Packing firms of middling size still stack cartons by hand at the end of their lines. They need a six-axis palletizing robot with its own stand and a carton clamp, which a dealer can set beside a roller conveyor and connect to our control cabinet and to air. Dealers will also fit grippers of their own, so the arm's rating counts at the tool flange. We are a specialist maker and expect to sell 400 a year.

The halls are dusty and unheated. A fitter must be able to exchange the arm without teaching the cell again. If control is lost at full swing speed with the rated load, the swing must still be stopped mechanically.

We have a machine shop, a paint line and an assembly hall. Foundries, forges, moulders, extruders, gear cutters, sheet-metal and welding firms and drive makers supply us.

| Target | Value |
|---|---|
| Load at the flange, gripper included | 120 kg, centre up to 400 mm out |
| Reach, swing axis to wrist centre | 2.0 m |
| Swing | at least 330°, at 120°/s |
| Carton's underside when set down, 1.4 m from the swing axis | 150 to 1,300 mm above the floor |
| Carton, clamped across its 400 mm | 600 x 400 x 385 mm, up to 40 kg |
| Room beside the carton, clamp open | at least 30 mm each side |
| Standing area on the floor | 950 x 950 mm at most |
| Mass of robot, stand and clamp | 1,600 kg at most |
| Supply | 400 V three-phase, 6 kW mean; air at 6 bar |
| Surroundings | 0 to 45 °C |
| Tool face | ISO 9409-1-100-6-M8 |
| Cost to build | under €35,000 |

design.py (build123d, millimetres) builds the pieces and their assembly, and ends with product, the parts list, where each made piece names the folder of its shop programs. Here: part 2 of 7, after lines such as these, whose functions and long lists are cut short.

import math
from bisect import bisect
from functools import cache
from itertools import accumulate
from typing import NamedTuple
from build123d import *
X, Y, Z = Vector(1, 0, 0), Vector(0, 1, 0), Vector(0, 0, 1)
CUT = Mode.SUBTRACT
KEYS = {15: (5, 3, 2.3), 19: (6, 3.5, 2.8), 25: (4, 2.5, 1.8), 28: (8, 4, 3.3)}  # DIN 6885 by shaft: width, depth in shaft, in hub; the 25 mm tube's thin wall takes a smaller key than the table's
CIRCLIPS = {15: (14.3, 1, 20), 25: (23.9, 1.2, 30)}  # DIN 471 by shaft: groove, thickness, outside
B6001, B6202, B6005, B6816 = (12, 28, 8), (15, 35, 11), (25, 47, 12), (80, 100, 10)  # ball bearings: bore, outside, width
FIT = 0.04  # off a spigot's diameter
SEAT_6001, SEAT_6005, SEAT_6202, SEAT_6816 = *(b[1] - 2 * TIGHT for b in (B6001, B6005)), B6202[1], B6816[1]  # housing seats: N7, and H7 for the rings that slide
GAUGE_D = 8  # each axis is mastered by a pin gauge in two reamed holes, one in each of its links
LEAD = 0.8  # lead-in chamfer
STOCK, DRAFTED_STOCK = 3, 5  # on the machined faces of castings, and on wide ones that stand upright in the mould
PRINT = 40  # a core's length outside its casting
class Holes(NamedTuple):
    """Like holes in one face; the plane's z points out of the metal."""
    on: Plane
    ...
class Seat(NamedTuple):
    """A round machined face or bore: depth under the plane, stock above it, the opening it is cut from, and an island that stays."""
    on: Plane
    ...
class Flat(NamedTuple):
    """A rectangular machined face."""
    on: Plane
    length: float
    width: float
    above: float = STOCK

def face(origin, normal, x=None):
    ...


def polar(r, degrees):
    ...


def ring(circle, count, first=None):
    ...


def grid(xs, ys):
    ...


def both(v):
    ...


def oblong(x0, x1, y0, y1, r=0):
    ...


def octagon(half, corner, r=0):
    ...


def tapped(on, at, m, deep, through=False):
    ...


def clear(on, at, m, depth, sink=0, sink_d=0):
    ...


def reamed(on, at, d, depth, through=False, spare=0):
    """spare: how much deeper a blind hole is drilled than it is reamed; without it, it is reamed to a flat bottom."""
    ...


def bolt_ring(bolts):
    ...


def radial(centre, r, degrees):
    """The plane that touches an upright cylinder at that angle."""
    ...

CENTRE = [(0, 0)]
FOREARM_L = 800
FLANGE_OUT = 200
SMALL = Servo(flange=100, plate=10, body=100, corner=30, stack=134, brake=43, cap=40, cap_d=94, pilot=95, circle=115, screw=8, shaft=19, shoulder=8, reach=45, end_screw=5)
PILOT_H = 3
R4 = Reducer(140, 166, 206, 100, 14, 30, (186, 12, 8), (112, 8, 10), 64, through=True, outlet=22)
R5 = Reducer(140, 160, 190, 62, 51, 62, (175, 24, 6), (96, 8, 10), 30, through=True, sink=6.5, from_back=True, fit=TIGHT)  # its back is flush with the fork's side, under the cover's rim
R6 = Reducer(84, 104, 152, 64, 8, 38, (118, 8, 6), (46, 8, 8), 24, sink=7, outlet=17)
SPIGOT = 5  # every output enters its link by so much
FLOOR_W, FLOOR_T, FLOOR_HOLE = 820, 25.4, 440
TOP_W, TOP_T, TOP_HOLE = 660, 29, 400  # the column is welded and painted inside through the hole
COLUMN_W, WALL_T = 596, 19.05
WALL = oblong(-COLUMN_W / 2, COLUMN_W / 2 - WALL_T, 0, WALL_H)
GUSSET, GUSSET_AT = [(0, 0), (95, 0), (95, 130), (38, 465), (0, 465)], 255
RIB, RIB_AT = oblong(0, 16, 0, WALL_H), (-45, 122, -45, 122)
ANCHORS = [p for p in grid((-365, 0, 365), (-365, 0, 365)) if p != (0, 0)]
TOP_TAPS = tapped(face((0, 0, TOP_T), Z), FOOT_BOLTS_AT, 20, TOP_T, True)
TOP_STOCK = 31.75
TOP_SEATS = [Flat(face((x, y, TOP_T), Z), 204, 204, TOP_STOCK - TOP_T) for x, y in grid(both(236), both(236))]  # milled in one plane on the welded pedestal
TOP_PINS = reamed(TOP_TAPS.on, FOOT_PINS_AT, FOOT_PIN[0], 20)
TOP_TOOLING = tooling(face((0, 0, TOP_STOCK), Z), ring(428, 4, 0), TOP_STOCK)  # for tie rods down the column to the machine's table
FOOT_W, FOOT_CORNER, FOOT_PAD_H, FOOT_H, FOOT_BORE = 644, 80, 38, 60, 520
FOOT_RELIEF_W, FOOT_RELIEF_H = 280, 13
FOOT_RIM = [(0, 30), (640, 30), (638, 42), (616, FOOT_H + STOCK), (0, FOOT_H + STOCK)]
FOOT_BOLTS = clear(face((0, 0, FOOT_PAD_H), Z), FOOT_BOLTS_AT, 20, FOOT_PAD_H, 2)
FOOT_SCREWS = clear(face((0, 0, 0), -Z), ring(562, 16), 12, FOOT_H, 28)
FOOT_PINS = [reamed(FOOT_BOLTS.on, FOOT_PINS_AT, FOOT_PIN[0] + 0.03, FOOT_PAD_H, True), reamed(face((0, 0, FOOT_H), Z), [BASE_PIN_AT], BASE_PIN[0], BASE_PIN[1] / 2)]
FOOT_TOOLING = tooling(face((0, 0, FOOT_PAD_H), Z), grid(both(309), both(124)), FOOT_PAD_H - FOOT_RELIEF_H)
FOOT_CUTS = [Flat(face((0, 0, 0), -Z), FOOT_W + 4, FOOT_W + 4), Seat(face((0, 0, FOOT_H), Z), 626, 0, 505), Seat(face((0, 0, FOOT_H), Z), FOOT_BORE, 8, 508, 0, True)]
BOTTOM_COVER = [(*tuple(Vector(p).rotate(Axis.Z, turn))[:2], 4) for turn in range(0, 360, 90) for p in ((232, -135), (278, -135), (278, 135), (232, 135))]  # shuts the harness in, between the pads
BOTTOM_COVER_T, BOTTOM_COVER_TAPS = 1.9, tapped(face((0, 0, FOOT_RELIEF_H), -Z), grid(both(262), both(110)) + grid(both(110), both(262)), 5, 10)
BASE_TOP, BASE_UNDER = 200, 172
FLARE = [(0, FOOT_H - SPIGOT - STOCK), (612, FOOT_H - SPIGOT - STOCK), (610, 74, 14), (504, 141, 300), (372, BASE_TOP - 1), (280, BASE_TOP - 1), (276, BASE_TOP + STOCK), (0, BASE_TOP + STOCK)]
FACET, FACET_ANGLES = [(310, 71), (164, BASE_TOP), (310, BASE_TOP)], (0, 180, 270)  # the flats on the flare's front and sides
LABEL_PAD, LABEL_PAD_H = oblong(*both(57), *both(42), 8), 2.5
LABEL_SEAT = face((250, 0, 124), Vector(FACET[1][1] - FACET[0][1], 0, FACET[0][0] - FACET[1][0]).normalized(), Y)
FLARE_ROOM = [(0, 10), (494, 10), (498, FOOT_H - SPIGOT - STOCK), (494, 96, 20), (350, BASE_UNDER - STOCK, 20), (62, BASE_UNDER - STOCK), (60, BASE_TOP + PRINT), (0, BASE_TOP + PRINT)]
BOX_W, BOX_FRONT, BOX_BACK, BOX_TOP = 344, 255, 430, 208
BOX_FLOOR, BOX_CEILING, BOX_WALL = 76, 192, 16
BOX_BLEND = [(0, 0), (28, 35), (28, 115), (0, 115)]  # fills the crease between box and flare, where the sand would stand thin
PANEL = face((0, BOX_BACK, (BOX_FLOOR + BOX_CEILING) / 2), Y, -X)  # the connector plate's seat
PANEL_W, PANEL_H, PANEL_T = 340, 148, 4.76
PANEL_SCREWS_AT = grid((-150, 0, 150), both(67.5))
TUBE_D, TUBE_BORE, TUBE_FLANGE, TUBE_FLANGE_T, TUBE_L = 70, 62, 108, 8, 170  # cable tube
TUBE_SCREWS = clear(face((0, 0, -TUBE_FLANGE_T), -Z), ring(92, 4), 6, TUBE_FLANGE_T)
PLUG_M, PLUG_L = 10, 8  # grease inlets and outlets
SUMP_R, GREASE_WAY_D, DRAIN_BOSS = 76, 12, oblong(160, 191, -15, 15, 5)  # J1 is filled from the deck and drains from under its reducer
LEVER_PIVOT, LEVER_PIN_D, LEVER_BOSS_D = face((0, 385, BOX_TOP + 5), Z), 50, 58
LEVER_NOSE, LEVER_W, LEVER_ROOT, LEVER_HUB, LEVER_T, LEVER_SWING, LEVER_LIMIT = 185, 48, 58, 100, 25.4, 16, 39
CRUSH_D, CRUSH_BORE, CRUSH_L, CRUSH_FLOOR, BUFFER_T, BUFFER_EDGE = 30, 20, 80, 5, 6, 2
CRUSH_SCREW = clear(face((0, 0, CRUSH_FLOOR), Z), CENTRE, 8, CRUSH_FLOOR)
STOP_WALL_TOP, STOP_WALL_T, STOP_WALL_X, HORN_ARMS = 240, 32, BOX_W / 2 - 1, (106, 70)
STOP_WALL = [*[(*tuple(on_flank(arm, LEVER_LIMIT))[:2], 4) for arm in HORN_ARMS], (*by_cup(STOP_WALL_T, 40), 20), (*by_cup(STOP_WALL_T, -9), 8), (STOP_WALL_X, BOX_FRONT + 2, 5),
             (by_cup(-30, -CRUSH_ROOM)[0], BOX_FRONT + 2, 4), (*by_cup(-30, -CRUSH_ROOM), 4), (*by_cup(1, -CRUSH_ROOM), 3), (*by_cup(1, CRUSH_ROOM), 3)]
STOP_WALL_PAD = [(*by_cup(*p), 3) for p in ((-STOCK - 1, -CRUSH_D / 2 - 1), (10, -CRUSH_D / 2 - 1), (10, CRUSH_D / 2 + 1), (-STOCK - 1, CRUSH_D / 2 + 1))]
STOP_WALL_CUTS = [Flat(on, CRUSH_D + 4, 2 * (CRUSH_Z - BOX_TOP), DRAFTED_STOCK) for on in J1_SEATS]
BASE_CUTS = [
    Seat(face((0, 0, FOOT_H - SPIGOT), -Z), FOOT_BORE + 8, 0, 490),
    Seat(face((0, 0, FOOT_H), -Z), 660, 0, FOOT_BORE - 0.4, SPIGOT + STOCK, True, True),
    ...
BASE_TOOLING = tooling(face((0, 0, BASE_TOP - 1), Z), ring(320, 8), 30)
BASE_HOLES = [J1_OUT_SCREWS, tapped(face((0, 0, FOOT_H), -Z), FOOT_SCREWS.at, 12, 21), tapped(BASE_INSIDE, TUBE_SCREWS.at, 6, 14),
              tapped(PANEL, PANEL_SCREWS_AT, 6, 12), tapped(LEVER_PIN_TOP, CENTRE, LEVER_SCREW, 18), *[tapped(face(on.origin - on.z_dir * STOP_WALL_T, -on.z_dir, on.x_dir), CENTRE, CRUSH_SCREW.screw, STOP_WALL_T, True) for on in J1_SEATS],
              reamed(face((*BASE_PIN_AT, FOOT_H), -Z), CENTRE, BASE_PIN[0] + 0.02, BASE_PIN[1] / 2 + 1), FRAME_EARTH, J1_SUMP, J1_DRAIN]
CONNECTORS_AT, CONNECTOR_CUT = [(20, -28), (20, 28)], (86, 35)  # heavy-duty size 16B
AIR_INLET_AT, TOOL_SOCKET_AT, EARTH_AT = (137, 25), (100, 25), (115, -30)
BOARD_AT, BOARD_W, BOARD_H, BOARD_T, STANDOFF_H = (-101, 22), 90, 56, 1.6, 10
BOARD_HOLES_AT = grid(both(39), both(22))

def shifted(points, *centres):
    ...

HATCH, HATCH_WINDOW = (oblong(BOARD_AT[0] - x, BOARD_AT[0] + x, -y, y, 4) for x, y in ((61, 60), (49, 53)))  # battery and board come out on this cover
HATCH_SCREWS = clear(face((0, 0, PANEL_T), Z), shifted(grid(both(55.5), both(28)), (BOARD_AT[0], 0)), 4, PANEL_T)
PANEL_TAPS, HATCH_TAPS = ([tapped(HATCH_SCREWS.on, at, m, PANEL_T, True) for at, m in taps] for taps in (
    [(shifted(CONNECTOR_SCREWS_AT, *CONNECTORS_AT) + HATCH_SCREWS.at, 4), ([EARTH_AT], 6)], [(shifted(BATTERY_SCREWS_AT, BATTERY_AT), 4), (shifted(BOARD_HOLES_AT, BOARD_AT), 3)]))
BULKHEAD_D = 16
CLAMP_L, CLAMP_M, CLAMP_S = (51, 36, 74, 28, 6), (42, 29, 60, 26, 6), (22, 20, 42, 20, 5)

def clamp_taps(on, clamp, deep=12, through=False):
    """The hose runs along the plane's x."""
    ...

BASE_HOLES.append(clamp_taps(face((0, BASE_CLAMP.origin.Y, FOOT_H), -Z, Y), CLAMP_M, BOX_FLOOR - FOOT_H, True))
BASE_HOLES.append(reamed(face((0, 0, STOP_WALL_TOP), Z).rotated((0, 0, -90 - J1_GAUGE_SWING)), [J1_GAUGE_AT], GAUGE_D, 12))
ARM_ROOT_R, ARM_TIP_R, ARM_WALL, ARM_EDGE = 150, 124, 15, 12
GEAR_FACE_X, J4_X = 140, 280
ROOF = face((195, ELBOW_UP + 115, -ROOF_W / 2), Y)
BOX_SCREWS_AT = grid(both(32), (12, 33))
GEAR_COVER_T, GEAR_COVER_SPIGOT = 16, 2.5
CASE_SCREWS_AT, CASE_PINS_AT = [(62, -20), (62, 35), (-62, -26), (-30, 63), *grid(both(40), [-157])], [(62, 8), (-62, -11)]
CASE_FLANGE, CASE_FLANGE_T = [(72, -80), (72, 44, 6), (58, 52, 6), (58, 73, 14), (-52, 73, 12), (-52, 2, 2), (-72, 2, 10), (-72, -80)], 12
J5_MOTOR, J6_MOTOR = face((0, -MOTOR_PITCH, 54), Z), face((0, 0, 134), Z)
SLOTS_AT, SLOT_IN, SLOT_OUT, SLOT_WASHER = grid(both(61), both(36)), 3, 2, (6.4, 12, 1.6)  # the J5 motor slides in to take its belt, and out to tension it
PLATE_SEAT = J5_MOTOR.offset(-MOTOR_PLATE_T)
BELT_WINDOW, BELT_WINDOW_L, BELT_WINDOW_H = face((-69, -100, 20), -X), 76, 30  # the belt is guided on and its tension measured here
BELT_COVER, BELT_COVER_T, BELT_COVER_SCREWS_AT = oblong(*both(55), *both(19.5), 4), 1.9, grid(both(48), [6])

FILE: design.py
CASE_SCREWS = [clear(face((0, 0, z), Z), at, 6, z, z - CASE_FLANGE_T) for z, at in ((CASE_FLANGE_T + 1, CASE_SCREWS_AT[:4]), (PLATE_SEAT.origin.Z, CASE_SCREWS_AT[4:]))]
CASE_CUTS = [Flat(face((0, -48, 0), -Z), 150, 250), Flat(J6_MOTOR, 110, 110), Seat(J6_MOTOR, SMALL.pilot, PILOT_H + 1, 50, 0, True),
             Flat(PLATE_SEAT.shift_origin(PLATE_SEAT.from_local_coords((0, -6))), 164, 122), Flat(BELT_WINDOW.shift_origin(BELT_WINDOW.from_local_coords((43, 0))), 246, 60)]
CASE_HOLES = [*CASE_SCREWS, tapped(PLATE_SEAT, SLOTS_AT, 6, 14), tapped(J6_MOTOR, ring(SMALL.circle, 4), 8, 13),
              Holes(face((0, 0, 0), -Z), [(x, -y) for x, y in CASE_PINS_AT], 6.1, CASE_FLANGE_T + 1), tapped(BELT_WINDOW, BELT_COVER_SCREWS_AT, 4, 8),
              Holes(face((-55, 0, 103), -X), CENTRE, 12, 30)]  # reaches the coupling's set screw

# hose box above the elbow: x along the forearm, z up from the plate that carries it. The tool hose slides through it, from a loop behind it that stores length
DRESS_PLATE_T = 9.53
JBOX = face((152, ROOF.origin.Y + DRESS_PLATE_T, -101), Y)
JBOX_L, JBOX_W, JBOX_H, JBOX_T, JBOX_LIP = 270, 140, 78, 1.9, 20
JBOX_FEET = shifted(BOX_SCREWS_AT, (ROOF.origin.X - JBOX.origin.X, JBOX.origin.Z - ROOF.origin.Z))
DRESS_PLATE = [(-168, -42, 8), (-124, -56, 8), (44, -56, 8), (72, -152, 6), (160, -100, 6), (134, -60, 10), (134, -36, 10), (152, -20, 6), (152, 28, 6), (134, 44, 10), (134, 70, 6), (-168, 70, 8)]
TAB_X, TAB_Y, TAB_L, TAB_ANGLE, TAB_R = (-100, -10), 86, 82, 50, 15  # the store's loop hangs behind the elbow from this tab
TAB = face((sum(TAB_X) / 2, TAB_Y, 0), Z.rotate(Axis.X, -TAB_ANGLE))
TRAY_T, TRAY_R = 4.76, 7.2
INLET_CLAMP, STORE_CLAMP = face((108, -110, 0), Z, Vector(*polar(1, 120))), Plane(TAB.location * Pos(0, 48) * Rot(0, 0, 98))
GUIDE_Y, SLEEVE_D, SLEEVE_WALL = 4, 50.8, 1.5
SLEEVE_SEAT, REAR_GUIDE = face((152, GUIDE_Y, SLEEVE_D / 2), Z), face((-152, GUIDE_Y, 0), Z, -X)
SLEEVE_L, SLEEVE_R, SLEEVE_ANGLE, SLEEVE_ROLL, SLEEVE_END = 29, 170, 45, 46, 105  # the guide sleeve leads the hose down and out to the left, clear of the forearm
COLLAR_D, COLLAR_W, SLEEVE_COLLARS, SLEEVE_BUSH_L = 70, 26, (0, 28, 76), 16
JBOX_LID_SCREWS_AT = grid(both(57), [JBOX_H - 9])
JUNCTION, JUNCTION_AT, JUNCTION_SCREWS_AT = (44, 48, 68), (-66, -44), grid([0], both(15))

# ---------------------------------------------------------------- forearm
NECK_D, FORK_X, SNOUT_D = 162, 390, 64
CROSS_5, CROSS_6 = 475, 575  # the cross shafts, along the forearm
MITRE_MODULE, MITRE_TEETH, MITRE_FACE, MITRE_FRONT, MITRE_BACK = 2.5, 20, 10, 19.5, 38
SHIM = 0.5  # behind each mitre gear, picked to set its mesh
NECK_L, SNOUT_END = FORK_X - J4_X, CROSS_5 - MITRE_BACK - J4_X
NECK_BEAD = [(NECK_D - 6, 50), (NECK_D - 1, 55), (NECK_D - 1, 63), (NECK_D - 6, 68)]
NECK_OUTSIDE = [(NECK_D - 2, -SPIGOT), (NECK_D, 1 - SPIGOT), (NECK_D, 22), (NECK_D - 6, 28), *NECK_BEAD, (NECK_D - 6, NECK_L - 20), (NECK_D, NECK_L - 14), (NECK_D, NECK_L - 1), (NECK_D - 2, NECK_L),
                (SNOUT_D - FIT, NECK_L), (SNOUT_D - FIT, SNOUT_END - 1), (SNOUT_D - 2, SNOUT_END)]
NECK_FRONT_BORE = [(SEAT_6005 + 1, SNOUT_END), (SEAT_6005, SNOUT_END - 0.5), (SEAT_6005, SNOUT_END - B6005[2]), (41, SNOUT_END - B6005[2]), (41, NECK_L - 16)]
NECK_REAR_BORE = [(R4.out + 2 * LEAD, -SPIGOT), (R4.out, LEAD - SPIGOT), (R4.out, 0), (84, 0), (84, NECK_L - 16)]
NECK_WASHER = (10.5, 20, 2)  # hardened washers spread the heads' load on the aluminium
NECK_SCREWS = clear(face((0, 0, 0), -Z), ring(*R4.out_bolts[:2], 0), 10, NECK_L, 60 + NECK_WASHER[2], NECK_WASHER[1] + 1)
NECK_PIN_AT, NECK_PIN = polar(68, 22.5), (8, 20)
NECK_HOLES = [NECK_SCREWS, tapped(face((0, 0, 0), -Z), *bolt_ring(R4.out_bolts), 24), reamed(face((0, 0, NECK_L), Z), [NECK_PIN_AT], NECK_PIN[0], NECK_PIN[1] / 2),
              reamed(radial((0, 0, 11), NECK_D / 2, 90), CENTRE, GAUGE_D, 10)]
FORK_END_R, FORK_GAP, FORK_SIDE, CARTRIDGE_SEAT = 81, 69, 96, 66
FORK_ROWS = [(FORK_X - STOCK, 82, 82, 2), (428, 91, 114, 3.2), (485, 97, 124, 5), (590, 94, 124, 5), (700, 87, 124, 6), (FOREARM_L, 83, 124, 7)]  # x, half height, half width, fullness
FORK_FLATS = [(s * y, s * z) for s in (1, -1) for y, z in ((90, -FORK_SIDE - STOCK), (92, 0), (90, FORK_SIDE + STOCK))]  # top and bottom are flat and 184 apart, for the vises
FORK_THROAT = [(605, -125), (650, -36, 20), (650, 36, 20), (605, 125), (930, 125), (930, -125)]
FORK_ROOM, FORK_ROOM_Z, FORK_RECESS_R = oblong(422, 610, -78, 78, 24), 52, 48
FORK_REAR, FORK_FRONT = face((FORK_X, 0, 0), -X), face((649, 0, 0), X)
CARTRIDGES = [face((CROSS_5, 0, 0), -Z), face((CROSS_6, 0, 0), Z)]
J5_OUT = face((FOREARM_L, 0, R5.length - FORK_SIDE), Z)
SIDE_COVER_H = 36
SIDE_COVER_OUT = [(-STOCK, 66, 77, 0), (11, 65.5, 76.5, 0), (25, 62, 62, 6), (33, 56, 54, 12), (SIDE_COVER_H, 49, 48, 16)]  # height, rear and front radius, the front centre's setback
SIDE_COVER_IN = [(-STOCK, 59, 71.5, 0), (9, 58.5, 71, 0), (23, 55, 56, 6), (31, 46, 45, 13)]
SIDE_SCREWS_AT, SIDE_BOSS_D = grid(((CROSS_5 + CROSS_6) / 2, 704), both(41)), 16
SIDE_SCREWS = clear(face((0, 0, SIDE_COVER_H), Z), SIDE_SCREWS_AT, 5, SIDE_COVER_H)
CARTRIDGE_D, CARTRIDGE_FLANGE, CARTRIDGE_END = 56, 86, 82
CARTRIDGE_SCREWS = clear(face((0, 0, CARTRIDGE_END), Z), ring(67, 4), 5, CARTRIDGE_END - CARTRIDGE_SEAT, 6)
SUPPORT_TOP, SUPPORT_RING = CARTRIDGE_END + 0.3, (46, 84, 5)  # the support bearing's inner ring stands proud of its journal, and a ring clamps it; the outer one floats
SUPPORT_TAPS = tapped(CARTRIDGE_SCREWS.on, ring(67, 4, 0), 4, 8)
SUPPORT_SCREWS = clear(face((0, 0, SUPPORT_RING[2]), Z), SUPPORT_TAPS.at, SUPPORT_TAPS.screw, SUPPORT_RING[2])
CARRIED_BORE = CARTRIDGE_D + 0.06  # the support bearing centres the wrist's cartridge in this play before its screws are tightened
FRONT_BEARING_X = 630
FRONT_CAP_D, FRONT_CAP_T, END_WASHER = 50, 4, (5.3, 15, 1.2)  # the J6 shaft's fixed bearing is clamped by both rings
FRONT_CAP_SCREWS = clear(face((0, 0, FRONT_CAP_T), Z), ring(40, 3, 0), 4, FRONT_CAP_T)._replace(d=5)
LIP_SEAL, SEAL_NOSE_D, SEAL_NOSE_L, SEAL_RING_L = (20, 35, 7), 44, 9, 18  # keep the grease from the side belts; each runs on a hardened ring
INPUT_COVER_D, INPUT_COVER_T, INPUT_COVER_SPIGOT, INPUT_COVER_HUB = 140, 5.5, (122, 2), 3.5  # closes the J5 reducer's grease room
INPUT_COVER_SCREWS = clear(face((0, 0, INPUT_COVER_T), Z), ring(131, 6, 0), 4, INPUT_COVER_T)
INPUT_COVER_PLUGS = tapped(INPUT_COVER_SCREWS.on, grid([0], both(40)), PLUG_M, INPUT_COVER_T + INPUT_COVER_SPIGOT[1], True)
FORK_PLUGS = [tapped(face((525, s * 92, 0), Y * s), CENTRE, PLUG_M, 16, True) for s in both(1)]
ROLLER_D, ROLLER_HUB, ROLLER_W, ROLLER_THROW = 32, 22, 26, 3  # eccentric belt tensioners, drawn in mid-travel
ROLLERS = [face((685, 14, -FORK_SIDE), -Z), face((685, 17.5, FORK_SIDE), Z)]
ROLLER_SCREW = clear(face((0, 0, ROLLER_W), Z), [(ROLLER_THROW, 0)], 6, ROLLER_W, 6.5)
J5_GAUGE_AT = (0, 62)  # under the right side cover; in line when the wrist is straight
J5_RECESS, J5_STEP_X = R5.back - R5.front, 744  # the left cheek widens to the reducer's flange; a step takes the sharp tips off the recess's wall
J5_SEAT, J5_CASE_PIN_AT, J5_CASE_PIN = face((FOREARM_L, 0, J5_RECESS - FORK_SIDE), -Z), polar(R5.case_bolts[0] / 2, 165), (6, 16)
FORK_CUTS = [
    *[Flat(face((642, 0, s * FORK_SIDE), Z * s), 496, 186) for s in both(1)],
    *[cut for on in CARTRIDGES for cut in (Seat(on.offset(CARTRIDGE_SEAT), 90, 0), Seat(on.offset(CARTRIDGE_SEAT), CARTRIDGE_D, 20, 0, 0, True))],
    Seat(J5_SEAT.offset(J5_RECESS), R5.flange + 1, J5_RECESS, 0, 0), Flat(J5_SEAT.shift_origin((J5_STEP_X + 15, 0, J5_SEAT.origin.Z)), 30, R5.flange, J5_RECESS),
    Seat(J5_SEAT, R5.body, FORK_SIDE - J5_RECESS - FORK_GAP + 2, 0, 0, True),
    Seat(face((FOREARM_L, 0, FORK_SIDE), Z), SEAT_6816, 29, 0, 0, True),
    Seat(FORK_REAR, 176, 0, 52), Seat(FORK_REAR, SNOUT_D, 34, 52, 0, True),
    Seat(FORK_FRONT, FRONT_CAP_D + 4, 0, 0, 1), Seat(FORK_FRONT, SEAT_6001, FORK_FRONT.origin.X - FRONT_BEARING_X, 0, 0, True), Seat(face((FRONT_BEARING_X, 0, 0), X), 24, 22, 0, 0)]
FORK_HOLES = [tapped(FORK_REAR, NECK_SCREWS.at, 10, 23), *[tapped(on.offset(CARTRIDGE_SEAT), CARTRIDGE_SCREWS.at, 5, CARTRIDGE_SEAT - FORK_ROOM_Z + 2, True) for on in CARTRIDGES],
              *[tapped(face((0, 0, s * FORK_SIDE), Z * s), SIDE_SCREWS_AT, 5, 12) for s in both(1)], *FORK_PLUGS, *[tapped(on, ROLLER_SCREW.at, 6, 13) for on in ROLLERS],
              tapped(J5_SEAT, *bolt_ring(R5.case_bolts), FORK_SIDE - J5_RECESS - FORK_GAP, True), reamed(face((FORK_X, *NECK_PIN_AT), -X), CENTRE, NECK_PIN[0] + 0.02, NECK_PIN[1] / 2 + 1, spare=1),
              reamed(face((FOREARM_L, 0, FORK_SIDE), Z), [J5_GAUGE_AT], GAUGE_D, FORK_SIDE - FORK_GAP, True), reamed(J5_SEAT, [(J5_CASE_PIN_AT[0], -J5_CASE_PIN_AT[1])], J5_CASE_PIN[0], J5_CASE_PIN[1] / 2, spare=1)]
FRONT_CAP_TAPS = tapped(FORK_FRONT, FRONT_CAP_SCREWS.at, 4, 10)

# wrist drive: HTD 5M belts, shafts along the forearm
BELT_PITCH, BELT_W, PULLEY_TEETH, PULLEY_D, PULLEY_W = 5, 15, 30, 46.6, 20
BELT_T, BELT_SLACK = 1.7, 5  # the side belts are one tooth longer than their centres ask, and a roller takes that up
SIDE_HUB, MOTOR_HUB, TUBE_HUB = 20, 18, 8
PULLEY_END = CARTRIDGE_END + SIDE_HUB + PULLEY_W
CASE_X = GEAR_FACE_X - GEAR_COVER_T
REAR_BELT_X = CASE_X - TUBE_HUB - PULLEY_W / 2
DRIVE_TUBE_X, DRIVE_TUBE_D, DRIVE_TUBE_BORE = (CASE_X - 32, CROSS_5), 28.575, 17.5
DRIVE_SHAFT_X, DRIVE_SHAFT_D = (CASE_X - 86, FRONT_BEARING_X + B6001[2] - 0.5), 15.875
STEADY_D, STEADY_L = 20.6, 15.88  # a 5/8 inch needle cup in the tube's mouth steadies the shaft near its mitre gear
COUPLING_X, COUPLING_L, COUPLING_D = CASE_X - 112, 50, 42
KEY_L = 14
COUPLING_TAPS = [tapped(radial((0, 0, z), COUPLING_D / 2, -90), CENTRE, 5, 14.5, True) for z in (9, COUPLING_L - 9)]
TUBE_KEYS, SHAFT_KEYS, CROSS_KEYS = (CASE_X - 14, CROSS_5 - 29), (CROSS_6 - 29, COUPLING_X + 38), (29, PULLEY_END - 13)
TUBE_CLIPS = (CASE_X - TUBE_HUB - PULLEY_W - CIRCLIPS[25][1], CROSS_5 - MITRE_FRONT)
SHAFT_CLIPS = (CROSS_6 - MITRE_BACK - CIRCLIPS[15][1], CROSS_6 - MITRE_FRONT)
END_WASHERS = {5: (26, 4), 8: (38, 6)}  # by screw: diameter, thickness

# ---------------------------------------------------------------- wrist
WRIST_CHEEK = [(-80, -72, 50), (100, -72), (100, 72), (-80, 72, 50)]
WRIST_BARREL = [(0, -78), (126, -78, 24), (126, 86, 4), (172, 92, 10), (172, 141), (0, 141)]
WRIST_CHEEK_IN = 40
WRIST_HUB = [(0, -24), (R5.out + 13, -24, 3), (R5.out + 12, -WRIST_CHEEK_IN - STOCK - 1), (0, -WRIST_CHEEK_IN - STOCK - 1)]  # takes the J5 reducer's output
WRIST_STUB = oblong(56, WRIST_CHEEK[1][0], *both(WRIST_CHEEK[2][1]))  # the left cheek ends at the reducer, whose case carries its outline on
J6_OUT = face((FLANGE_OUT - 24, 0, 0), X)
J6_SEAT = J6_OUT.offset(-R6.back)
WRIST_DRIVEN, WRIST_CARRIED = face((0, 0, -CARTRIDGE_SEAT), -Z), face((0, 0, CARTRIDGE_SEAT), Z)
WRIST_SEAT = face((0, 0, J5_OUT.origin.Z), -Z)
J5_PIN_AT, *J5_OUT_AT = [polar(R5.out_bolts[0] / 2, s * a) for s in both(1) for a in (90, 45, 67.5, 112.5, 135)]  # a dowel and nine screws, none over the J6 bore
J6_PIN_AT, OUTPUT_PIN = (-35, 0), (8, 20)
WRIST_CUTS = [Flat(WRIST_DRIVEN.shift_origin((30, 0, -CARTRIDGE_SEAT)), 228, 152), Flat(WRIST_CARRIED.shift_origin((30, 0, CARTRIDGE_SEAT)), 228, 152),
              Seat(WRIST_DRIVEN, R5.body + 4, CARTRIDGE_SEAT + J5_OUT.origin.Z - SPIGOT, 0, 0), Seat(WRIST_SEAT.offset(SPIGOT), R5.out, SPIGOT, 0, 0, True), Seat(WRIST_CARRIED, CARRIED_BORE, 56, 0, 0, True),
              Seat(WRIST_SEAT, CARTRIDGE_D + 1, 28, 0, 0),  # lets the boring bar through, so that both J5 seats are finished in line
              Seat(J6_SEAT, 178, 0, 56), Seat(J6_SEAT, R6.body, 28, 56, 0, True)]
WRIST_BORE = 60
WRIST_PLUG = tapped(face((WRIST_BARREL[0][1], 0, 0), -X), CENTRE, PLUG_M, 22, True)
WRIST_HOLES = [tapped(WRIST_SEAT, J5_OUT_AT, R5.out_bolts[2], 17)._replace(depth=20), tapped(WRIST_CARRIED, CARTRIDGE_SCREWS.at, 5, 12), tapped(J6_SEAT, *bolt_ring(R6.case_bolts), 14),
               reamed(WRIST_SEAT, [J5_PIN_AT], OUTPUT_PIN[0], OUTPUT_PIN[1] / 2, spare=1), reamed(WRIST_CARRIED, [J5_GAUGE_AT], GAUGE_D, 12, spare=1)]
NOSE_GAUGE = reamed(face((112, WRIST_BARREL[-2][0] / 2, 0), Y), CENTRE, GAUGE_D, 12)

# tool flange to ISO 9409-1-100-6-M8
FLANGE_D, FLANGE_T, FLANGE_RECESS, FLANGE_RECESS_H, FLANGE_CIRCLE = 125, 24, 63, 6, 100
FLANGE_BOLTS_AT, FLANGE_PIN_AT = ring(FLANGE_CIRCLE, 6), [(FLANGE_CIRCLE / 2, 0)]
FLANGE_SCREWS = clear(face((0, 0, FLANGE_RECESS_H), -Z), *bolt_ring(R6.out_bolts), FLANGE_T - FLANGE_RECESS_H, 8.5)
FLANGE_HOLES = [FLANGE_SCREWS, tapped(face((0, 0, 0), -Z), FLANGE_BOLTS_AT, 8, 16), reamed(face((0, 0, 0), -Z), FLANGE_PIN_AT, 8, 10, spare=1),
                reamed(face((0, 0, FLANGE_T), Z), [J6_PIN_AT], OUTPUT_PIN[0], OUTPUT_PIN[1] / 2), reamed(radial((0, 0, FLANGE_T / 2), FLANGE_D / 2, 180), CENTRE, GAUGE_D, 10)]

# ---------------------------------------------------------------- gripper; heights count from the flange's face
CARTON, CARTON_TOP, CARTON_TAPE = (400, 600, 385), -241, (50, 80, 0.3)
PLATE_T = 12.7
ADAPTER_PLATE = [(-86, -115, 14), (86, -115, 14), (86, -40, 8), (136, -2, 8), (136, 24, 20), (98, 115, 14), (-86, 115, 14)]
ADAPTER_W, ADAPTER_H, ADAPTER_L, ADAPTER_WALL = 152.4, 127, 230, 9.525
FRAME_TOP = -PLATE_T - ADAPTER_H
FRAME_UNDER = FRAME_TOP - PLATE_T
FRAME, FRAME_WINDOWS = oblong(-200, 200, -140, 140, 10), [oblong(105, 180, -85, 85, 15), oblong(-180, -105, -85, 85, 15)]
FRAME_SCREWS = clear(face((0, 0, 0), -Z), grid(both(54), (-85, 85)) + grid([25], both(85)), 8, PLATE_T)
VALVE, VALVE_SCREWS_AT = oblong(-48, 12, -108, 100, 4), grid([-18], both(72))
VALVE_H = 97
RAIL_Y, RAIL_L, RAIL_SIZE, RAIL_PITCH, GUIDE_H = 115, 400, 15, 60, 28
RAIL_SCREWS_AT = [(RAIL_PITCH * k, 0) for k in range(-3, 4)]
CARRIAGES_X, CARRIAGE_SCREWS_AT = (122, 52), grid(both(13), both(13))
SLIDE_TOP = FRAME_UNDER - GUIDE_H
HANGER_X, HANGER_T, JAW_TOP, JAW_H, JAW_L, PAD_T = 212.5, 19.05, -312, 140, 470, 5
SLIDE_HALF, SLIDE_T = [(HANGER_X, 136), (31, 136, 5), (31, 94, 5), (106, 94, 8)], 31
SLIDE = SLIDE_HALF + [(x, -y, *r) for x, y, *r in SLIDE_HALF[::-1]]
SLIDE_WINDOW = oblong(138, 180, -60, 60, 12)
CYLINDER_Z, CYLINDER_W, CYLINDER_H, CYLINDER_L, CYLINDER_PITCH, CYLINDER_BORE, ROD_D, STROKE = -119, 100, 40, 95, 86, (72, 30), 16, 50  # flat cylinders; the oval piston has the area of a 50 mm bore
SQUEEZE = 10  # stroke that is left when the pads touch the carton; jaw and carton give about 7
ROD_OUT = 8 + SQUEEZE
FLOAT_D, FLOAT_PLAY, FLOAT_HEAD, FLOAT_FLANGE, FLOAT_FLANGE_T = 26, 1, (18, 22, 30), oblong(*both(26), *both(16), 6), 6  # a floating joint keeps side load off each rod
FLOAT_SEAT = HANGER_X + HANGER_T - ADAPTER_W / 2 - CYLINDER_L - ROD_OUT  # its flange pulls on the hanger's outer face, so far from the rod's end
FLOAT_SCREWS = clear(face((0, 0, FLOAT_SEAT + FLOAT_FLANGE_T), Z), grid(both(20), [0]), 5, FLOAT_FLANGE_T)
HANGER_HALF = [(93, -212, 8), (93, JAW_TOP), (137, JAW_TOP), (137, -146, 16), (32, -101, 30)]
HANGER = HANGER_HALF + [(-p[0], *p[1:]) for p in HANGER_HALF[::-1]]
HANGER_SCREWS = clear(face((0, 0, HANGER_T), Z), grid((-125, -95, -25, 25, 95, 125), (SLIDE_TOP - 8, SLIDE_TOP - SLIDE_T + 8)), 8, HANGER_T)  # the joint stays shut to 660 N m
JAW_SCREWS_Y = (-126, -104, 104, 126)
JAW_X = CARTON[0] / 2 + PAD_T
JAW_SECTION = [(0, 0), (0, -JAW_H), (9, -JAW_H), (9, -128), (6, -126), (6, -104), (9, -102), (9, -94), (6, -92), (6, -12), (28, -12), (28, 0)]
JAW_SCREWS = clear(face((HANGER_X + HANGER_T / 2 - JAW_X, 0, -12), -Z), grid([0], JAW_SCREWS_Y), 8, 12)
LINK_R, LINK_T, LINK_ANGLE, TIE_L, TIE_T, PIN_L = 45, 19.05, 116, 138, 7.6, 8  # centring linkage
LINK_PIN = polar(LINK_R, LINK_ANGLE)
SLIDE_PIN = (LINK_PIN[0] + TIE_L, LINK_PIN[1])
LINK_Z = SLIDE_TOP + PIN_L
TOOL_CLAMP, LINE_WINDOW_Y, LINE_WINDOW_D = face((110, 40, -PLATE_T), -Z, -Vector(*polar(1, 22))), 27, 38
SENSOR_AT, LINK_PIVOT_D, LINK_BUSH_D = (-87, 70), 16, 20
FLANGE_DOWEL = (8, 30)  # it and the centring ring reach through the plate into the tube
TUBE_BOLTS = clear(face((0, 0, PLATE_T), Z), grid(both(55), both(98)), 8, PLATE_T)  # the gripper comes off by these; the plate stays on the flange

ADAPTER_PILOT = Seat(face((0, 0, ADAPTER_H), Z), FLANGE_RECESS, 5, 0, 0, True)
ADAPTER_PLATE_CUTS = [Seat(face((0, 0, PLATE_T), Z), FLANGE_RECESS, PLATE_T + 0.5, 58, 0, True)]
ADAPTER_PLATE_HOLES = [clear(face((0, 0, PLATE_T), Z), FLANGE_BOLTS_AT, 8, PLATE_T), reamed(face((0, 0, PLATE_T), Z), FLANGE_PIN_AT, 8.02, PLATE_T, True),
                       clamp_taps(face(TOOL_CLAMP.origin + Z * 2 * PLATE_T, Z, TOOL_CLAMP.x_dir), CLAMP_M, PLATE_T, True), TUBE_BOLTS]
ADAPTER_HOLES = [
    Holes(ADAPTER_PILOT.on, FLANGE_BOLTS_AT, 15, ADAPTER_WALL), clear(ADAPTER_PILOT.on, TUBE_BOLTS.at, 8, ADAPTER_WALL), reamed(ADAPTER_PILOT.on, FLANGE_PIN_AT, 8.02, ADAPTER_WALL, True),
    Holes(face((0, 0, 0), -Z), CENTRE, 15, ADAPTER_WALL),
    tapped(face((0, 0, 0), -Z), FRAME_SCREWS.at, 8, ADAPTER_WALL, True), clear(face((0, 0, 0), -Z), VALVE_SCREWS_AT, 5, ADAPTER_WALL),
    *[tapped(face((s * ADAPTER_W / 2, 0, CYLINDER_Z - FRAME_TOP), X * s), grid(both(CYLINDER_PITCH / 2), [0]), 6, ADAPTER_WALL, True) for s in both(1)],
    Holes(face((ADAPTER_W / 2, LINE_WINDOW_Y, ADAPTER_H - CLAMP_M[1] - 2), X), CENTRE, LINE_WINDOW_D, ADAPTER_WALL)]
FRAME_HOLES = [FRAME_SCREWS, clear(face((0, 0, 0), -Z), VALVE_SCREWS_AT, 5, PLATE_T), tapped(face((0, 0, 0), -Z), shifted(RAIL_SCREWS_AT, (0, RAIL_Y), (0, -RAIL_Y)), 4, PLATE_T, True),
               tapped(face((0, 0, 0), -Z), CENTRE, 12, PLATE_T, True), Holes(face((0, 0, PLATE_T), Z), [SENSOR_AT], 12.5, PLATE_T)]
SLIDE_SCREWS = clear(face((0, 0, 0), -Z), shifted(CARRIAGE_SCREWS_AT, *grid(CARRIAGES_X, both(RAIL_Y))), 4, SLIDE_T)
SLIDE_HOLES = [SLIDE_SCREWS, tapped(face((0, 0, SLIDE_T), Z), [SLIDE_PIN], 6, 13), tapped(face((HANGER_X, 0, SLIDE_T - SLIDE_TOP), X), HANGER_SCREWS.at, 8, 18)]
HANGER_HOLES = [HANGER_SCREWS, Holes(HANGER_SCREWS.on, [(0, CYLINDER_Z)], FLOAT_D + 1, HANGER_T), tapped(HANGER_SCREWS.on, shifted(FLOAT_SCREWS.at, (0, CYLINDER_Z)), FLOAT_SCREWS.screw, 12),
                tapped(face((0, JAW_TOP, HANGER_T / 2), -Y), grid(JAW_SCREWS_Y, [0]), 8, 21)]
LINK_HOLES = [reamed(face((0, 0, LINK_T), Z), CENTRE, LINK_BUSH_D, LINK_T, True), tapped(face((0, 0, LINK_T), Z), grid(both(LINK_R), [0]), 6, LINK_T, True)]
TIE_HOLES = [reamed(face((0, 0, TIE_T), Z), grid((0, TIE_L), [0]), 8, TIE_T, True)]
LEVER_EYE = Seat(face((0, 0, LEVER_T), Z), LEVER_PIN_D, LEVER_T + 0.5, LEVER_PIN_D - 4, 0, True)
LINK, TIE = oblong(-LINK_R - 12, LINK_R + 12, -17, 17, 12), oblong(-10, TIE_L + 10, -10, 10, 9)
LEVER_HALF = [(LEVER_W / 2, -LEVER_NOSE, 4), (LEVER_W / 2, -LEVER_ROOT, 20), (LEVER_HUB / 2, (LEVER_HUB - LEVER_W) / 2 - LEVER_ROOT, 20), (LEVER_HUB / 2, LEVER_HUB / 2, 40)]
LEVER = LEVER_HALF + [(-x, y, r) for x, y, r in LEVER_HALF[::-1]]


# ================================================================ features; each works on the part that is being built
def corners(points):
    """For each corner (x, y, radius) of a closed outline: where its arc begins, its middle and its end, or the sharp point alone."""
    out = []
    for k, p in enumerate(points):
        here = Vector(*p[:2])
        if len(p) < 3 or not p[2]:
            out.append([here])
            continue
        u, v = ((Vector(*q[:2]) - here).normalized() for q in (points[k - 1], points[(k + 1) % len(points)]))
        half = math.acos(u.dot(v)) / 2
        out.append([here + u * (p[2] / math.tan(half)), here + (u + v).normalized() * (p[2] / math.sin(half) - p[2]), here + v * (p[2] / math.tan(half))])
    return out


def outline(points):
    """A sketch through the corners (x, y) or (x, y, radius)."""
    if sum(a[0] * b[1] - a[1] * b[0] for a, b in zip(points, points[1:] + points[:1])) < 0:
        points = points[::-1]
    arcs = corners(points)
    with BuildSketch() as sketch:
        with BuildLine():
            for arc, following in zip(arcs, arcs[1:] + arcs[:1]):
                if len(arc) == 3:
                    ThreePointArc(*arc)
                Line(arc[-1], following[0])
        make_face()
    return sketch.sketch


def slab(points, z0, z1, on=Plane.XY, mode=Mode.ADD, draft=0):
    """The outline, extruded from z0 to z1; with draft it narrows toward z1."""
    flat = (on.offset(z0) * outline(points)).face()
    way = on.z_dir * math.copysign(1, z1 - z0)
    extrude(flat if flat.normal_at().dot(way) > 0 else -flat, abs(z1 - z0), taper=draft, mode=mode)


def turned(profile, on=Plane.XY, mode=Mode.ADD):
    """The profile (diameter, z) or (diameter, z, radius), revolved about the plane's z."""
    revolve(on.location * (Plane.XZ * outline([(p[0] / 2, *p[1:]) for p in profile])), Axis(on.origin, on.z_dir), mode=mode)


def disc(d, z0, z1, at=CENTRE, on=Plane.XY, mode=Mode.ADD):
    with Locations(*[on.location * Pos(x, y, (z0 + z1) / 2) for x, y in at]):
        Cylinder(d / 2, abs(z1 - z0), mode=mode)


def hexagon(flats, z0, z1, on=Plane.XY, mode=Mode.ADD):
    slab(ring(flats / math.cos(math.pi / 6), 6), z0, z1, on, mode)


def pad(on, length, width, deep):
    """A drafted boss under a machined face, with its stock."""
    grown = (deep + STOCK) * math.tan(math.radians(3))
    slab(oblong(-length / 2 - grown, length / 2 + grown, -width / 2 - grown, width / 2 + grown, 6 + grown), -deep, STOCK, on, draft=3)


def drill_size(h):
    return round(h.d - (0.2 if h.d <= 13 else 0.5), 1) if h.reamed else h.d


def drill(patterns):
    for h in patterns:
        with Locations(*[h.on.location * Pos(x, y) for x, y in h.at]):
            down = dict(align=(Align.CENTER, Align.CENTER, Align.MAX), mode=CUT)
            Cylinder((h.screw if h.thread else h.d) / 2, h.thread or h.depth, **down)
            if h.sink:
                Cylinder(h.sink_d / 2, h.sink, **down)
            if h.spare or not (h.through or h.reamed):
                add(drill_point(drill_size(h), h.depth + h.spare), mode=CUT)


@cache
def drill_point(d, depth):
    return Solid.revolve(Face(Wire.make_polygon([(0, 0, 0), (d / 2, 0, 0), (d / 2, 0, -depth), (0, 0, -depth - 0.3 * d)])), 360, Axis.Z)


def machine(cuts):
    for c in cuts:
        top = c.above + 0.5
        if isinstance(c, Flat):
            slab(oblong(-c.length / 2, c.length / 2, -c.width / 2, c.width / 2), 0, top, c.on, CUT)
        elif c.island:
            turned([(c.start, 0), (c.d, 0), (c.d, top), (c.start, top)], c.on, CUT)
        else:
            mouth = [(c.d, -LEAD), (c.d + 2 * LEAD, 0), (0, 0)] if c.fit else [(c.d, top), (0, top)]
            turned([(0, -c.depth), (c.d, -c.depth), *mouth], c.on, CUT)


def keyway(bore, z0, z1):
    width, _, depth = KEYS[bore]
    slab(oblong(0, bore / 2 + depth, -width / 2, width / 2), z0, z1, mode=CUT)


def key_shape(shaft, z, length, mode=Mode.ADD):
    """A round-ended key, or its seat, on the +x side of a shaft along z."""
    width, depth, _ = KEYS[shaft]
    with BuildSketch(face((shaft / 2 - depth, 0, z), X, Z)) as slot:
        SlotOverall(length, width)
    extrude(slot.sketch, min(width, 7), mode=mode)


def flank(module, count, backlash, steps=5):
    """(radius, half angle) along an involute tooth of 20 degrees, from root to tip."""
    pitch, angle = module * count / 2, math.radians(20)
    base, root, tip = pitch * math.cos(angle), pitch - 1.25 * module, pitch + module
    involute = lambda a: math.tan(a) - a
    low = max(base, root)
    radii = [root] * (base > root) + [low + (tip - low) * (k / steps) ** 1.3 for k in range(steps + 1)]
    return [(r, (math.pi * module / 2 - backlash) / (2 * pitch) + involute(angle) - involute(math.acos(min(1, base / r)))) for r in radii]


BACKLASH = 0.08  # the teeth are finish-hobbed last, in bar quenched and tempered to 330 HB, as the shop grinds no flanks; 750 MPa on them at J1's peak torque


def spur(module, count, z0, z1):
    side = flank(module, count, BACKLASH, 2)
    at = lambda k, r, a: polar(r, math.degrees(a) + 360 * k / count)
    edges = []
    for k in range(count):
        for s in both(1):
            spots = [at(k, r, s * a) for r, a in side]
            edges += [Edge.make_three_point_arc(*spots[-3:])] + [Edge.make_line(*spots[:2])] * (len(spots) > 3)
        edges += [Edge.make_three_point_arc(*[at(k, side[-1][0], s * side[-1][1]) for s in (-1, 0, 1)]),
                  Edge.make_three_point_arc(at(k, *side[0]), at(k + 0.5, side[0][0], 0), at(k + 1, side[0][0], -side[0][1]))]
    extrude(Pos(0, 0, z0) * Face(Wire.combine(edges, 1e-6)[0]), z1 - z0, dir=Z)


def section(x, y0, y1, high, n, taper=0):
    """A rounded section across x, drafted from its parting line. n: 2 is an ellipse, 6 nearly square; taper makes an egg of it."""
    y, half, edges = (y0 + y1) / 2, (y1 - y0) / 2, []
    lean = min(math.tan(math.radians(1.5)) * high, 0.6 * half)
    for h in both(-high):
        turns = [k * math.pi / 400 for k in range(401)]
        rise = [math.sin(t) ** (2 / n) if 0 < k < 400 else 0 for k, t in enumerate(turns)]
        fine = [Vector(x, y + (half - lean * r) * math.copysign(abs(math.cos(t)) ** (2 / n), math.cos(t)), h * r * (1 + taper * math.cos(t))) for t, r in zip(turns, rise)]
        run = [0, *accumulate((b - a).length for a, b in zip(fine, fine[1:]))]
        spots = [(bisect(run, s := run[-1] * k / 12) - 1, s) for k in range(1, 12)]
        points = [fine[0], *(fine[i] + (fine[i + 1] - fine[i]) * ((s - run[i]) / (run[i + 1] - run[i])) for i, s in spots), fine[-1]]
        ways = [Vector(0, -lean, way * h).normalized() * (run[-1] / 12) for way in (1, -1)]
        edges.append(Edge.make_spline(points, ways, parameters=list(range(13)), scale=False))
    return Wire(edges)


def facets(inner, outer, front, rear, flat_front, flat_rear, width):
    """Six flat faces with rounded edges, drafted from the parting line: its rear half, then its front half."""
    lean = math.tan(math.radians(1.5))
    half = lambda y, flat: [(y, inner + abs(y) * lean, ARM_EDGE), (y, inner + width, ARM_EDGE), (flat, outer - abs(flat) * lean, ARM_EDGE)]
    return [(0, inner), *half(rear, flat_rear), (0, outer), *half(front, flat_front)[::-1]]


def faceted(x, *sizes):
    return (Plane.YZ.offset(x) * outline(facets(*sizes))).wire()


def limb(rows, on=Plane.XY, count=40, shape=section):
    """A smooth solid through rows of sections, eased to even steps on curves that don't overshoot."""
    steps = [math.hypot(b[0] - a[0], max(abs(v - u) for u, v in zip(a[1:4], b[1:4]))) for a, b in zip(rows, rows[1:])]
    rates = [[(v - u) / h for u, v in zip(a, b)] for a, b, h in zip(rows, rows[1:], steps)]
    slopes = [rates[0], *([2 * p * q / (p + q) if p * q > 0 else 0 for p, q in zip(a, b)] for a, b in zip(rates, rates[1:])), rates[-1]]
    wires = []
    for i in range(count):
        s, k = i * sum(steps) / (count - 1), 0
        while k < len(steps) - 1 and s > steps[k]:
            s, k = s - steps[k], k + 1
        t, h = s / steps[k], steps[k]
        wires.append(on * shape(*[(1 + 2 * t) * (1 - t) ** 2 * a + t * (1 - t) ** 2 * h * p + t * t * (3 - 2 * t) * b + t * t * (t - 1) * h * q
                                  for a, b, p, q in zip(rows[k], rows[k + 1], slopes[k], slopes[k + 1])]))
    return Solid.make_loft(wires)


ROUND_END = [(f, 1 - math.sqrt(1 - f * f)) for f in (0.12, 0.25, 0.4, 0.55, 0.7, 0.82, 0.91, 0.97)]  # share of the width, share of the way in from the tip


def between(a, b, t):
    return [u + (v - u) * t for u, v in zip(a, b)]


def folded(path, t, r, y0, y1, on):
    """Sheet along a path of bends, drawn on its outside, with the metal to the left; inner radius r."""
    ways = [(Vector(*b) - Vector(*a)).normalized() for a, b in zip(path, path[1:])]
    lefts = [Vector(-w.Y, w.X) * t for w in ways]
    inner = [Vector(*p) + shift for p, shift in zip(path, [lefts[0], *((a + b) / (1 + a.dot(b) / t ** 2) for a, b in zip(lefts, lefts[1:])), lefts[-1]])]
    bends = [0, *[1] * (len(path) - 2), 0]
    slab([(*p, (r + t) * b) for p, b in zip(path, bends)] + [(p.X, p.Y, r * b) for p, b in zip(inner, bends)][::-1], y0, y1, on)


def plate(points, t, holes=(), windows=(), cuts=()):
    with BuildPart() as part:
        slab(points, 0, t)
        for window in windows:
            slab(window, 0, t, mode=CUT)
        machine(cuts)
        drill(holes)
    return part.part


def casting(skin, core, cuts, holes):
    with BuildPart() as part:
        add(skin)
        add(core, mode=CUT)
        machine(cuts)
        drill(holes)
    return part.part


def sleeve(bore, d, length, edge=0.3):
    with BuildPart() as part:
        with BuildSketch():
            Circle(d / 2)
            if bore:
                Circle(bore / 2, mode=CUT)
        extrude(amount=length)
        if edge:
            chamfer(part.edges().filter_by(GeomType.CIRCLE).group_by(SortBy.RADIUS)[-1], edge)
    return part.part


# ================================================================ pedestal
FLOOR_PLATE, TOP_PLATE = oblong(*both(FLOOR_W / 2), *both(FLOOR_W / 2), 20), octagon(TOP_W / 2, 25)
ANCHOR_HOLES = Holes(face((0, 0, FLOOR_T), Z), ANCHORS, 24, FLOOR_T)


def make_floor_plate():
    return plate(FLOOR_PLATE, FLOOR_T, [ANCHOR_HOLES, Holes(ANCHOR_HOLES.on, CENTRE, FLOOR_HOLE, FLOOR_T)])


def make_column_wall():
    return plate(WALL, WALL_T)


def make_gusset():
    return plate(GUSSET, WALL_T)


def make_column_rib():
    return plate(RIB, WALL_T)


def make_top_plate():
    return plate(TOP_PLATE, TOP_STOCK, [TOP_TAPS, TOP_PINS, TOP_TOOLING, Holes(TOP_TOOLING.on, CENTRE, TOP_HOLE, TOP_STOCK)], cuts=TOP_SEATS)


# ================================================================ base
@cache
def foot_plate_skin():
    with BuildPart() as part:
        slab(octagon(FOOT_W / 2, FOOT_CORNER, 20), FOOT_RELIEF_H, FOOT_PAD_H, draft=3)
        turned(FOOT_RIM)
        half, near = FOOT_W / 2, FOOT_RELIEF_W / 2
        for turn in range(0, 360, 90):
            corner = [(half, near), (half, half - FOOT_CORNER, 20), (half - FOOT_CORNER, half, 20), (near, half), (near, 232, 8), (232, near, 8)]
            slab(corner, FOOT_RELIEF_H, -STOCK, Plane.XY.rotated((0, 0, turn)), draft=3)
    return part.part


@cache
def foot_plate_core():
    with BuildPart() as part:
        turned([(0, 0), (FOOT_BORE - 10, 0), (FOOT_BORE - 6, FOOT_H + 2 * STOCK), (0, FOOT_H + 2 * STOCK)])
    return part.part


def make_foot_plate():
    return casting(foot_plate_skin(), foot_plate_core(), FOOT_CUTS, [FOOT_BOLTS, FOOT_SCREWS, *FOOT_PINS, BOTTOM_COVER_TAPS, FOOT_TOOLING])


BOTTOM_COVER_SCREWS = clear(face((0, 0, BOTTOM_COVER_T), Z), BOTTOM_COVER_TAPS.at, BOTTOM_COVER_TAPS.screw, BOTTOM_COVER_T)


def make_bottom_cover():
    return plate(BOTTOM_COVER, BOTTOM_COVER_T, [BOTTOM_COVER_SCREWS])


@cache
def base_skin():
    with BuildPart() as part:
        turned(FLARE)
        for angle in FACET_ANGLES:
            slab(FACET, *both(FOOT_W / 4), Plane.XZ.rotated((0, 0, angle)), CUT)
            slab(LABEL_PAD, -1, LABEL_PAD_H, Plane(Rot(0, 0, angle) * LABEL_SEAT.location), draft=45)
        slab(DRAIN_BOSS, BASE_UNDER - 6, BASE_TOP - 2, draft=1.5)
        slab(oblong(*both(BOX_W / 2 + STOCK), BOX_FRONT - STOCK, BOX_BACK + 2 * STOCK, 8), FLARE[0][1], BOX_TOP, draft=1.2)
        for s in both(1):
            for points in (STOP_WALL, STOP_WALL_PAD):
                slab([(s * x, y, r) for x, y, r in points], BOX_TOP, STOP_WALL_TOP + STOCK, draft=1.2)
            turned(BOX_BLEND, face((s * (BOX_W / 2 - 6), BOX_FRONT - 2, 74), Vector(-7 * s, 0, 4).normalized(), Y))
        foot = BOX_TOP - LEVER_PIVOT.origin.Z
        turned([(0, foot), (LEVER_BOSS_D, foot), (LEVER_BOSS_D - 2, LEVER_T + STOCK), (0, LEVER_T + STOCK)], LEVER_PIVOT)
        slab(oblong(-75, 75, 190, BOX_FRONT + 20, 10), FLARE[0][1], 186, draft=1.5)  # cable tunnel
    return part.part


@cache
def base_core():
    with BuildPart() as part:
        turned(FLARE_ROOM)
        high = (BOX_CEILING - BOX_FLOOR) / 2
        slab(oblong(*both(BOX_W / 2 - BOX_WALL + 4), -high, high, 12), BOX_FRONT + 10 - BOX_BACK, PRINT, PANEL)
        slab(oblong(-60, 60, -high, 36, 20), 170 - BOX_BACK, 0, PANEL)
    return part.part


def make_base():
    return casting(base_skin(), base_core(), BASE_CUTS + STOP_WALL_CUTS, BASE_HOLES + [BASE_TOOLING])


PANEL_PLATE = oblong(*both(PANEL_W / 2), *both(PANEL_H / 2), 6)
PANEL_WINDOWS = [oblong(x - CONNECTOR_CUT[0] / 2, x + CONNECTOR_CUT[0] / 2, y - CONNECTOR_CUT[1] / 2, y + CONNECTOR_CUT[1] / 2, 2) for x, y in CONNECTORS_AT] + [HATCH_WINDOW]
PANEL_SCREWS = clear(face((0, 0, PANEL_T), Z), PANEL_SCREWS_AT, 6, PANEL_T)
PANEL_PORTS = Holes(PANEL_SCREWS.on, [AIR_INLET_AT, TOOL_SOCKET_AT], BULKHEAD_D + 0.3, PANEL_T)


def make_connector_plate():
    return plate(PANEL_PLATE, PANEL_T, [PANEL_SCREWS, PANEL_PORTS, *PANEL_TAPS], PANEL_WINDOWS)


def make_battery_cover():
    return plate(HATCH, PANEL_T, [HATCH_SCREWS, *HATCH_TAPS])


def make_battery_board():
    return plate(oblong(*both(BOARD_W / 2), *both(BOARD_H / 2)), BOARD_T, [Holes(face((0, 0, BOARD_T), Z), BOARD_HOLES_AT, 3.2, BOARD_T)])


TUBE_OUTSIDE = [(TUBE_FLANGE - 1, -TUBE_FLANGE_T), (TUBE_FLANGE, 0.5 - TUBE_FLANGE_T), (TUBE_FLANGE, 0), (TUBE_D - FIT, 0), (TUBE_D - FIT, TUBE_L - 2), (TUBE_D - 1.5, TUBE_L)]
TUBE_INSIDE = [(TUBE_BORE + 4, TUBE_L), (TUBE_BORE, TUBE_L - 4), (TUBE_BORE, 5 - TUBE_FLANGE_T), (TUBE_BORE + 8, -TUBE_FLANGE_T)]


def make_cable_tube():
    with BuildPart() as part:
        turned(TUBE_OUTSIDE + TUBE_INSIDE)
        drill([TUBE_SCREWS])
    return part.part


def make_stop_lever():
    return plate(LEVER, LEVER_T, cuts=[LEVER_EYE])


def make_crush_cup():
    with BuildPart() as part:
        disc(CRUSH_D, 0, CRUSH_L)
        disc(CRUSH_BORE, CRUSH_FLOOR, CRUSH_L, mode=CUT)
        drill([CRUSH_SCREW])
    return part.part
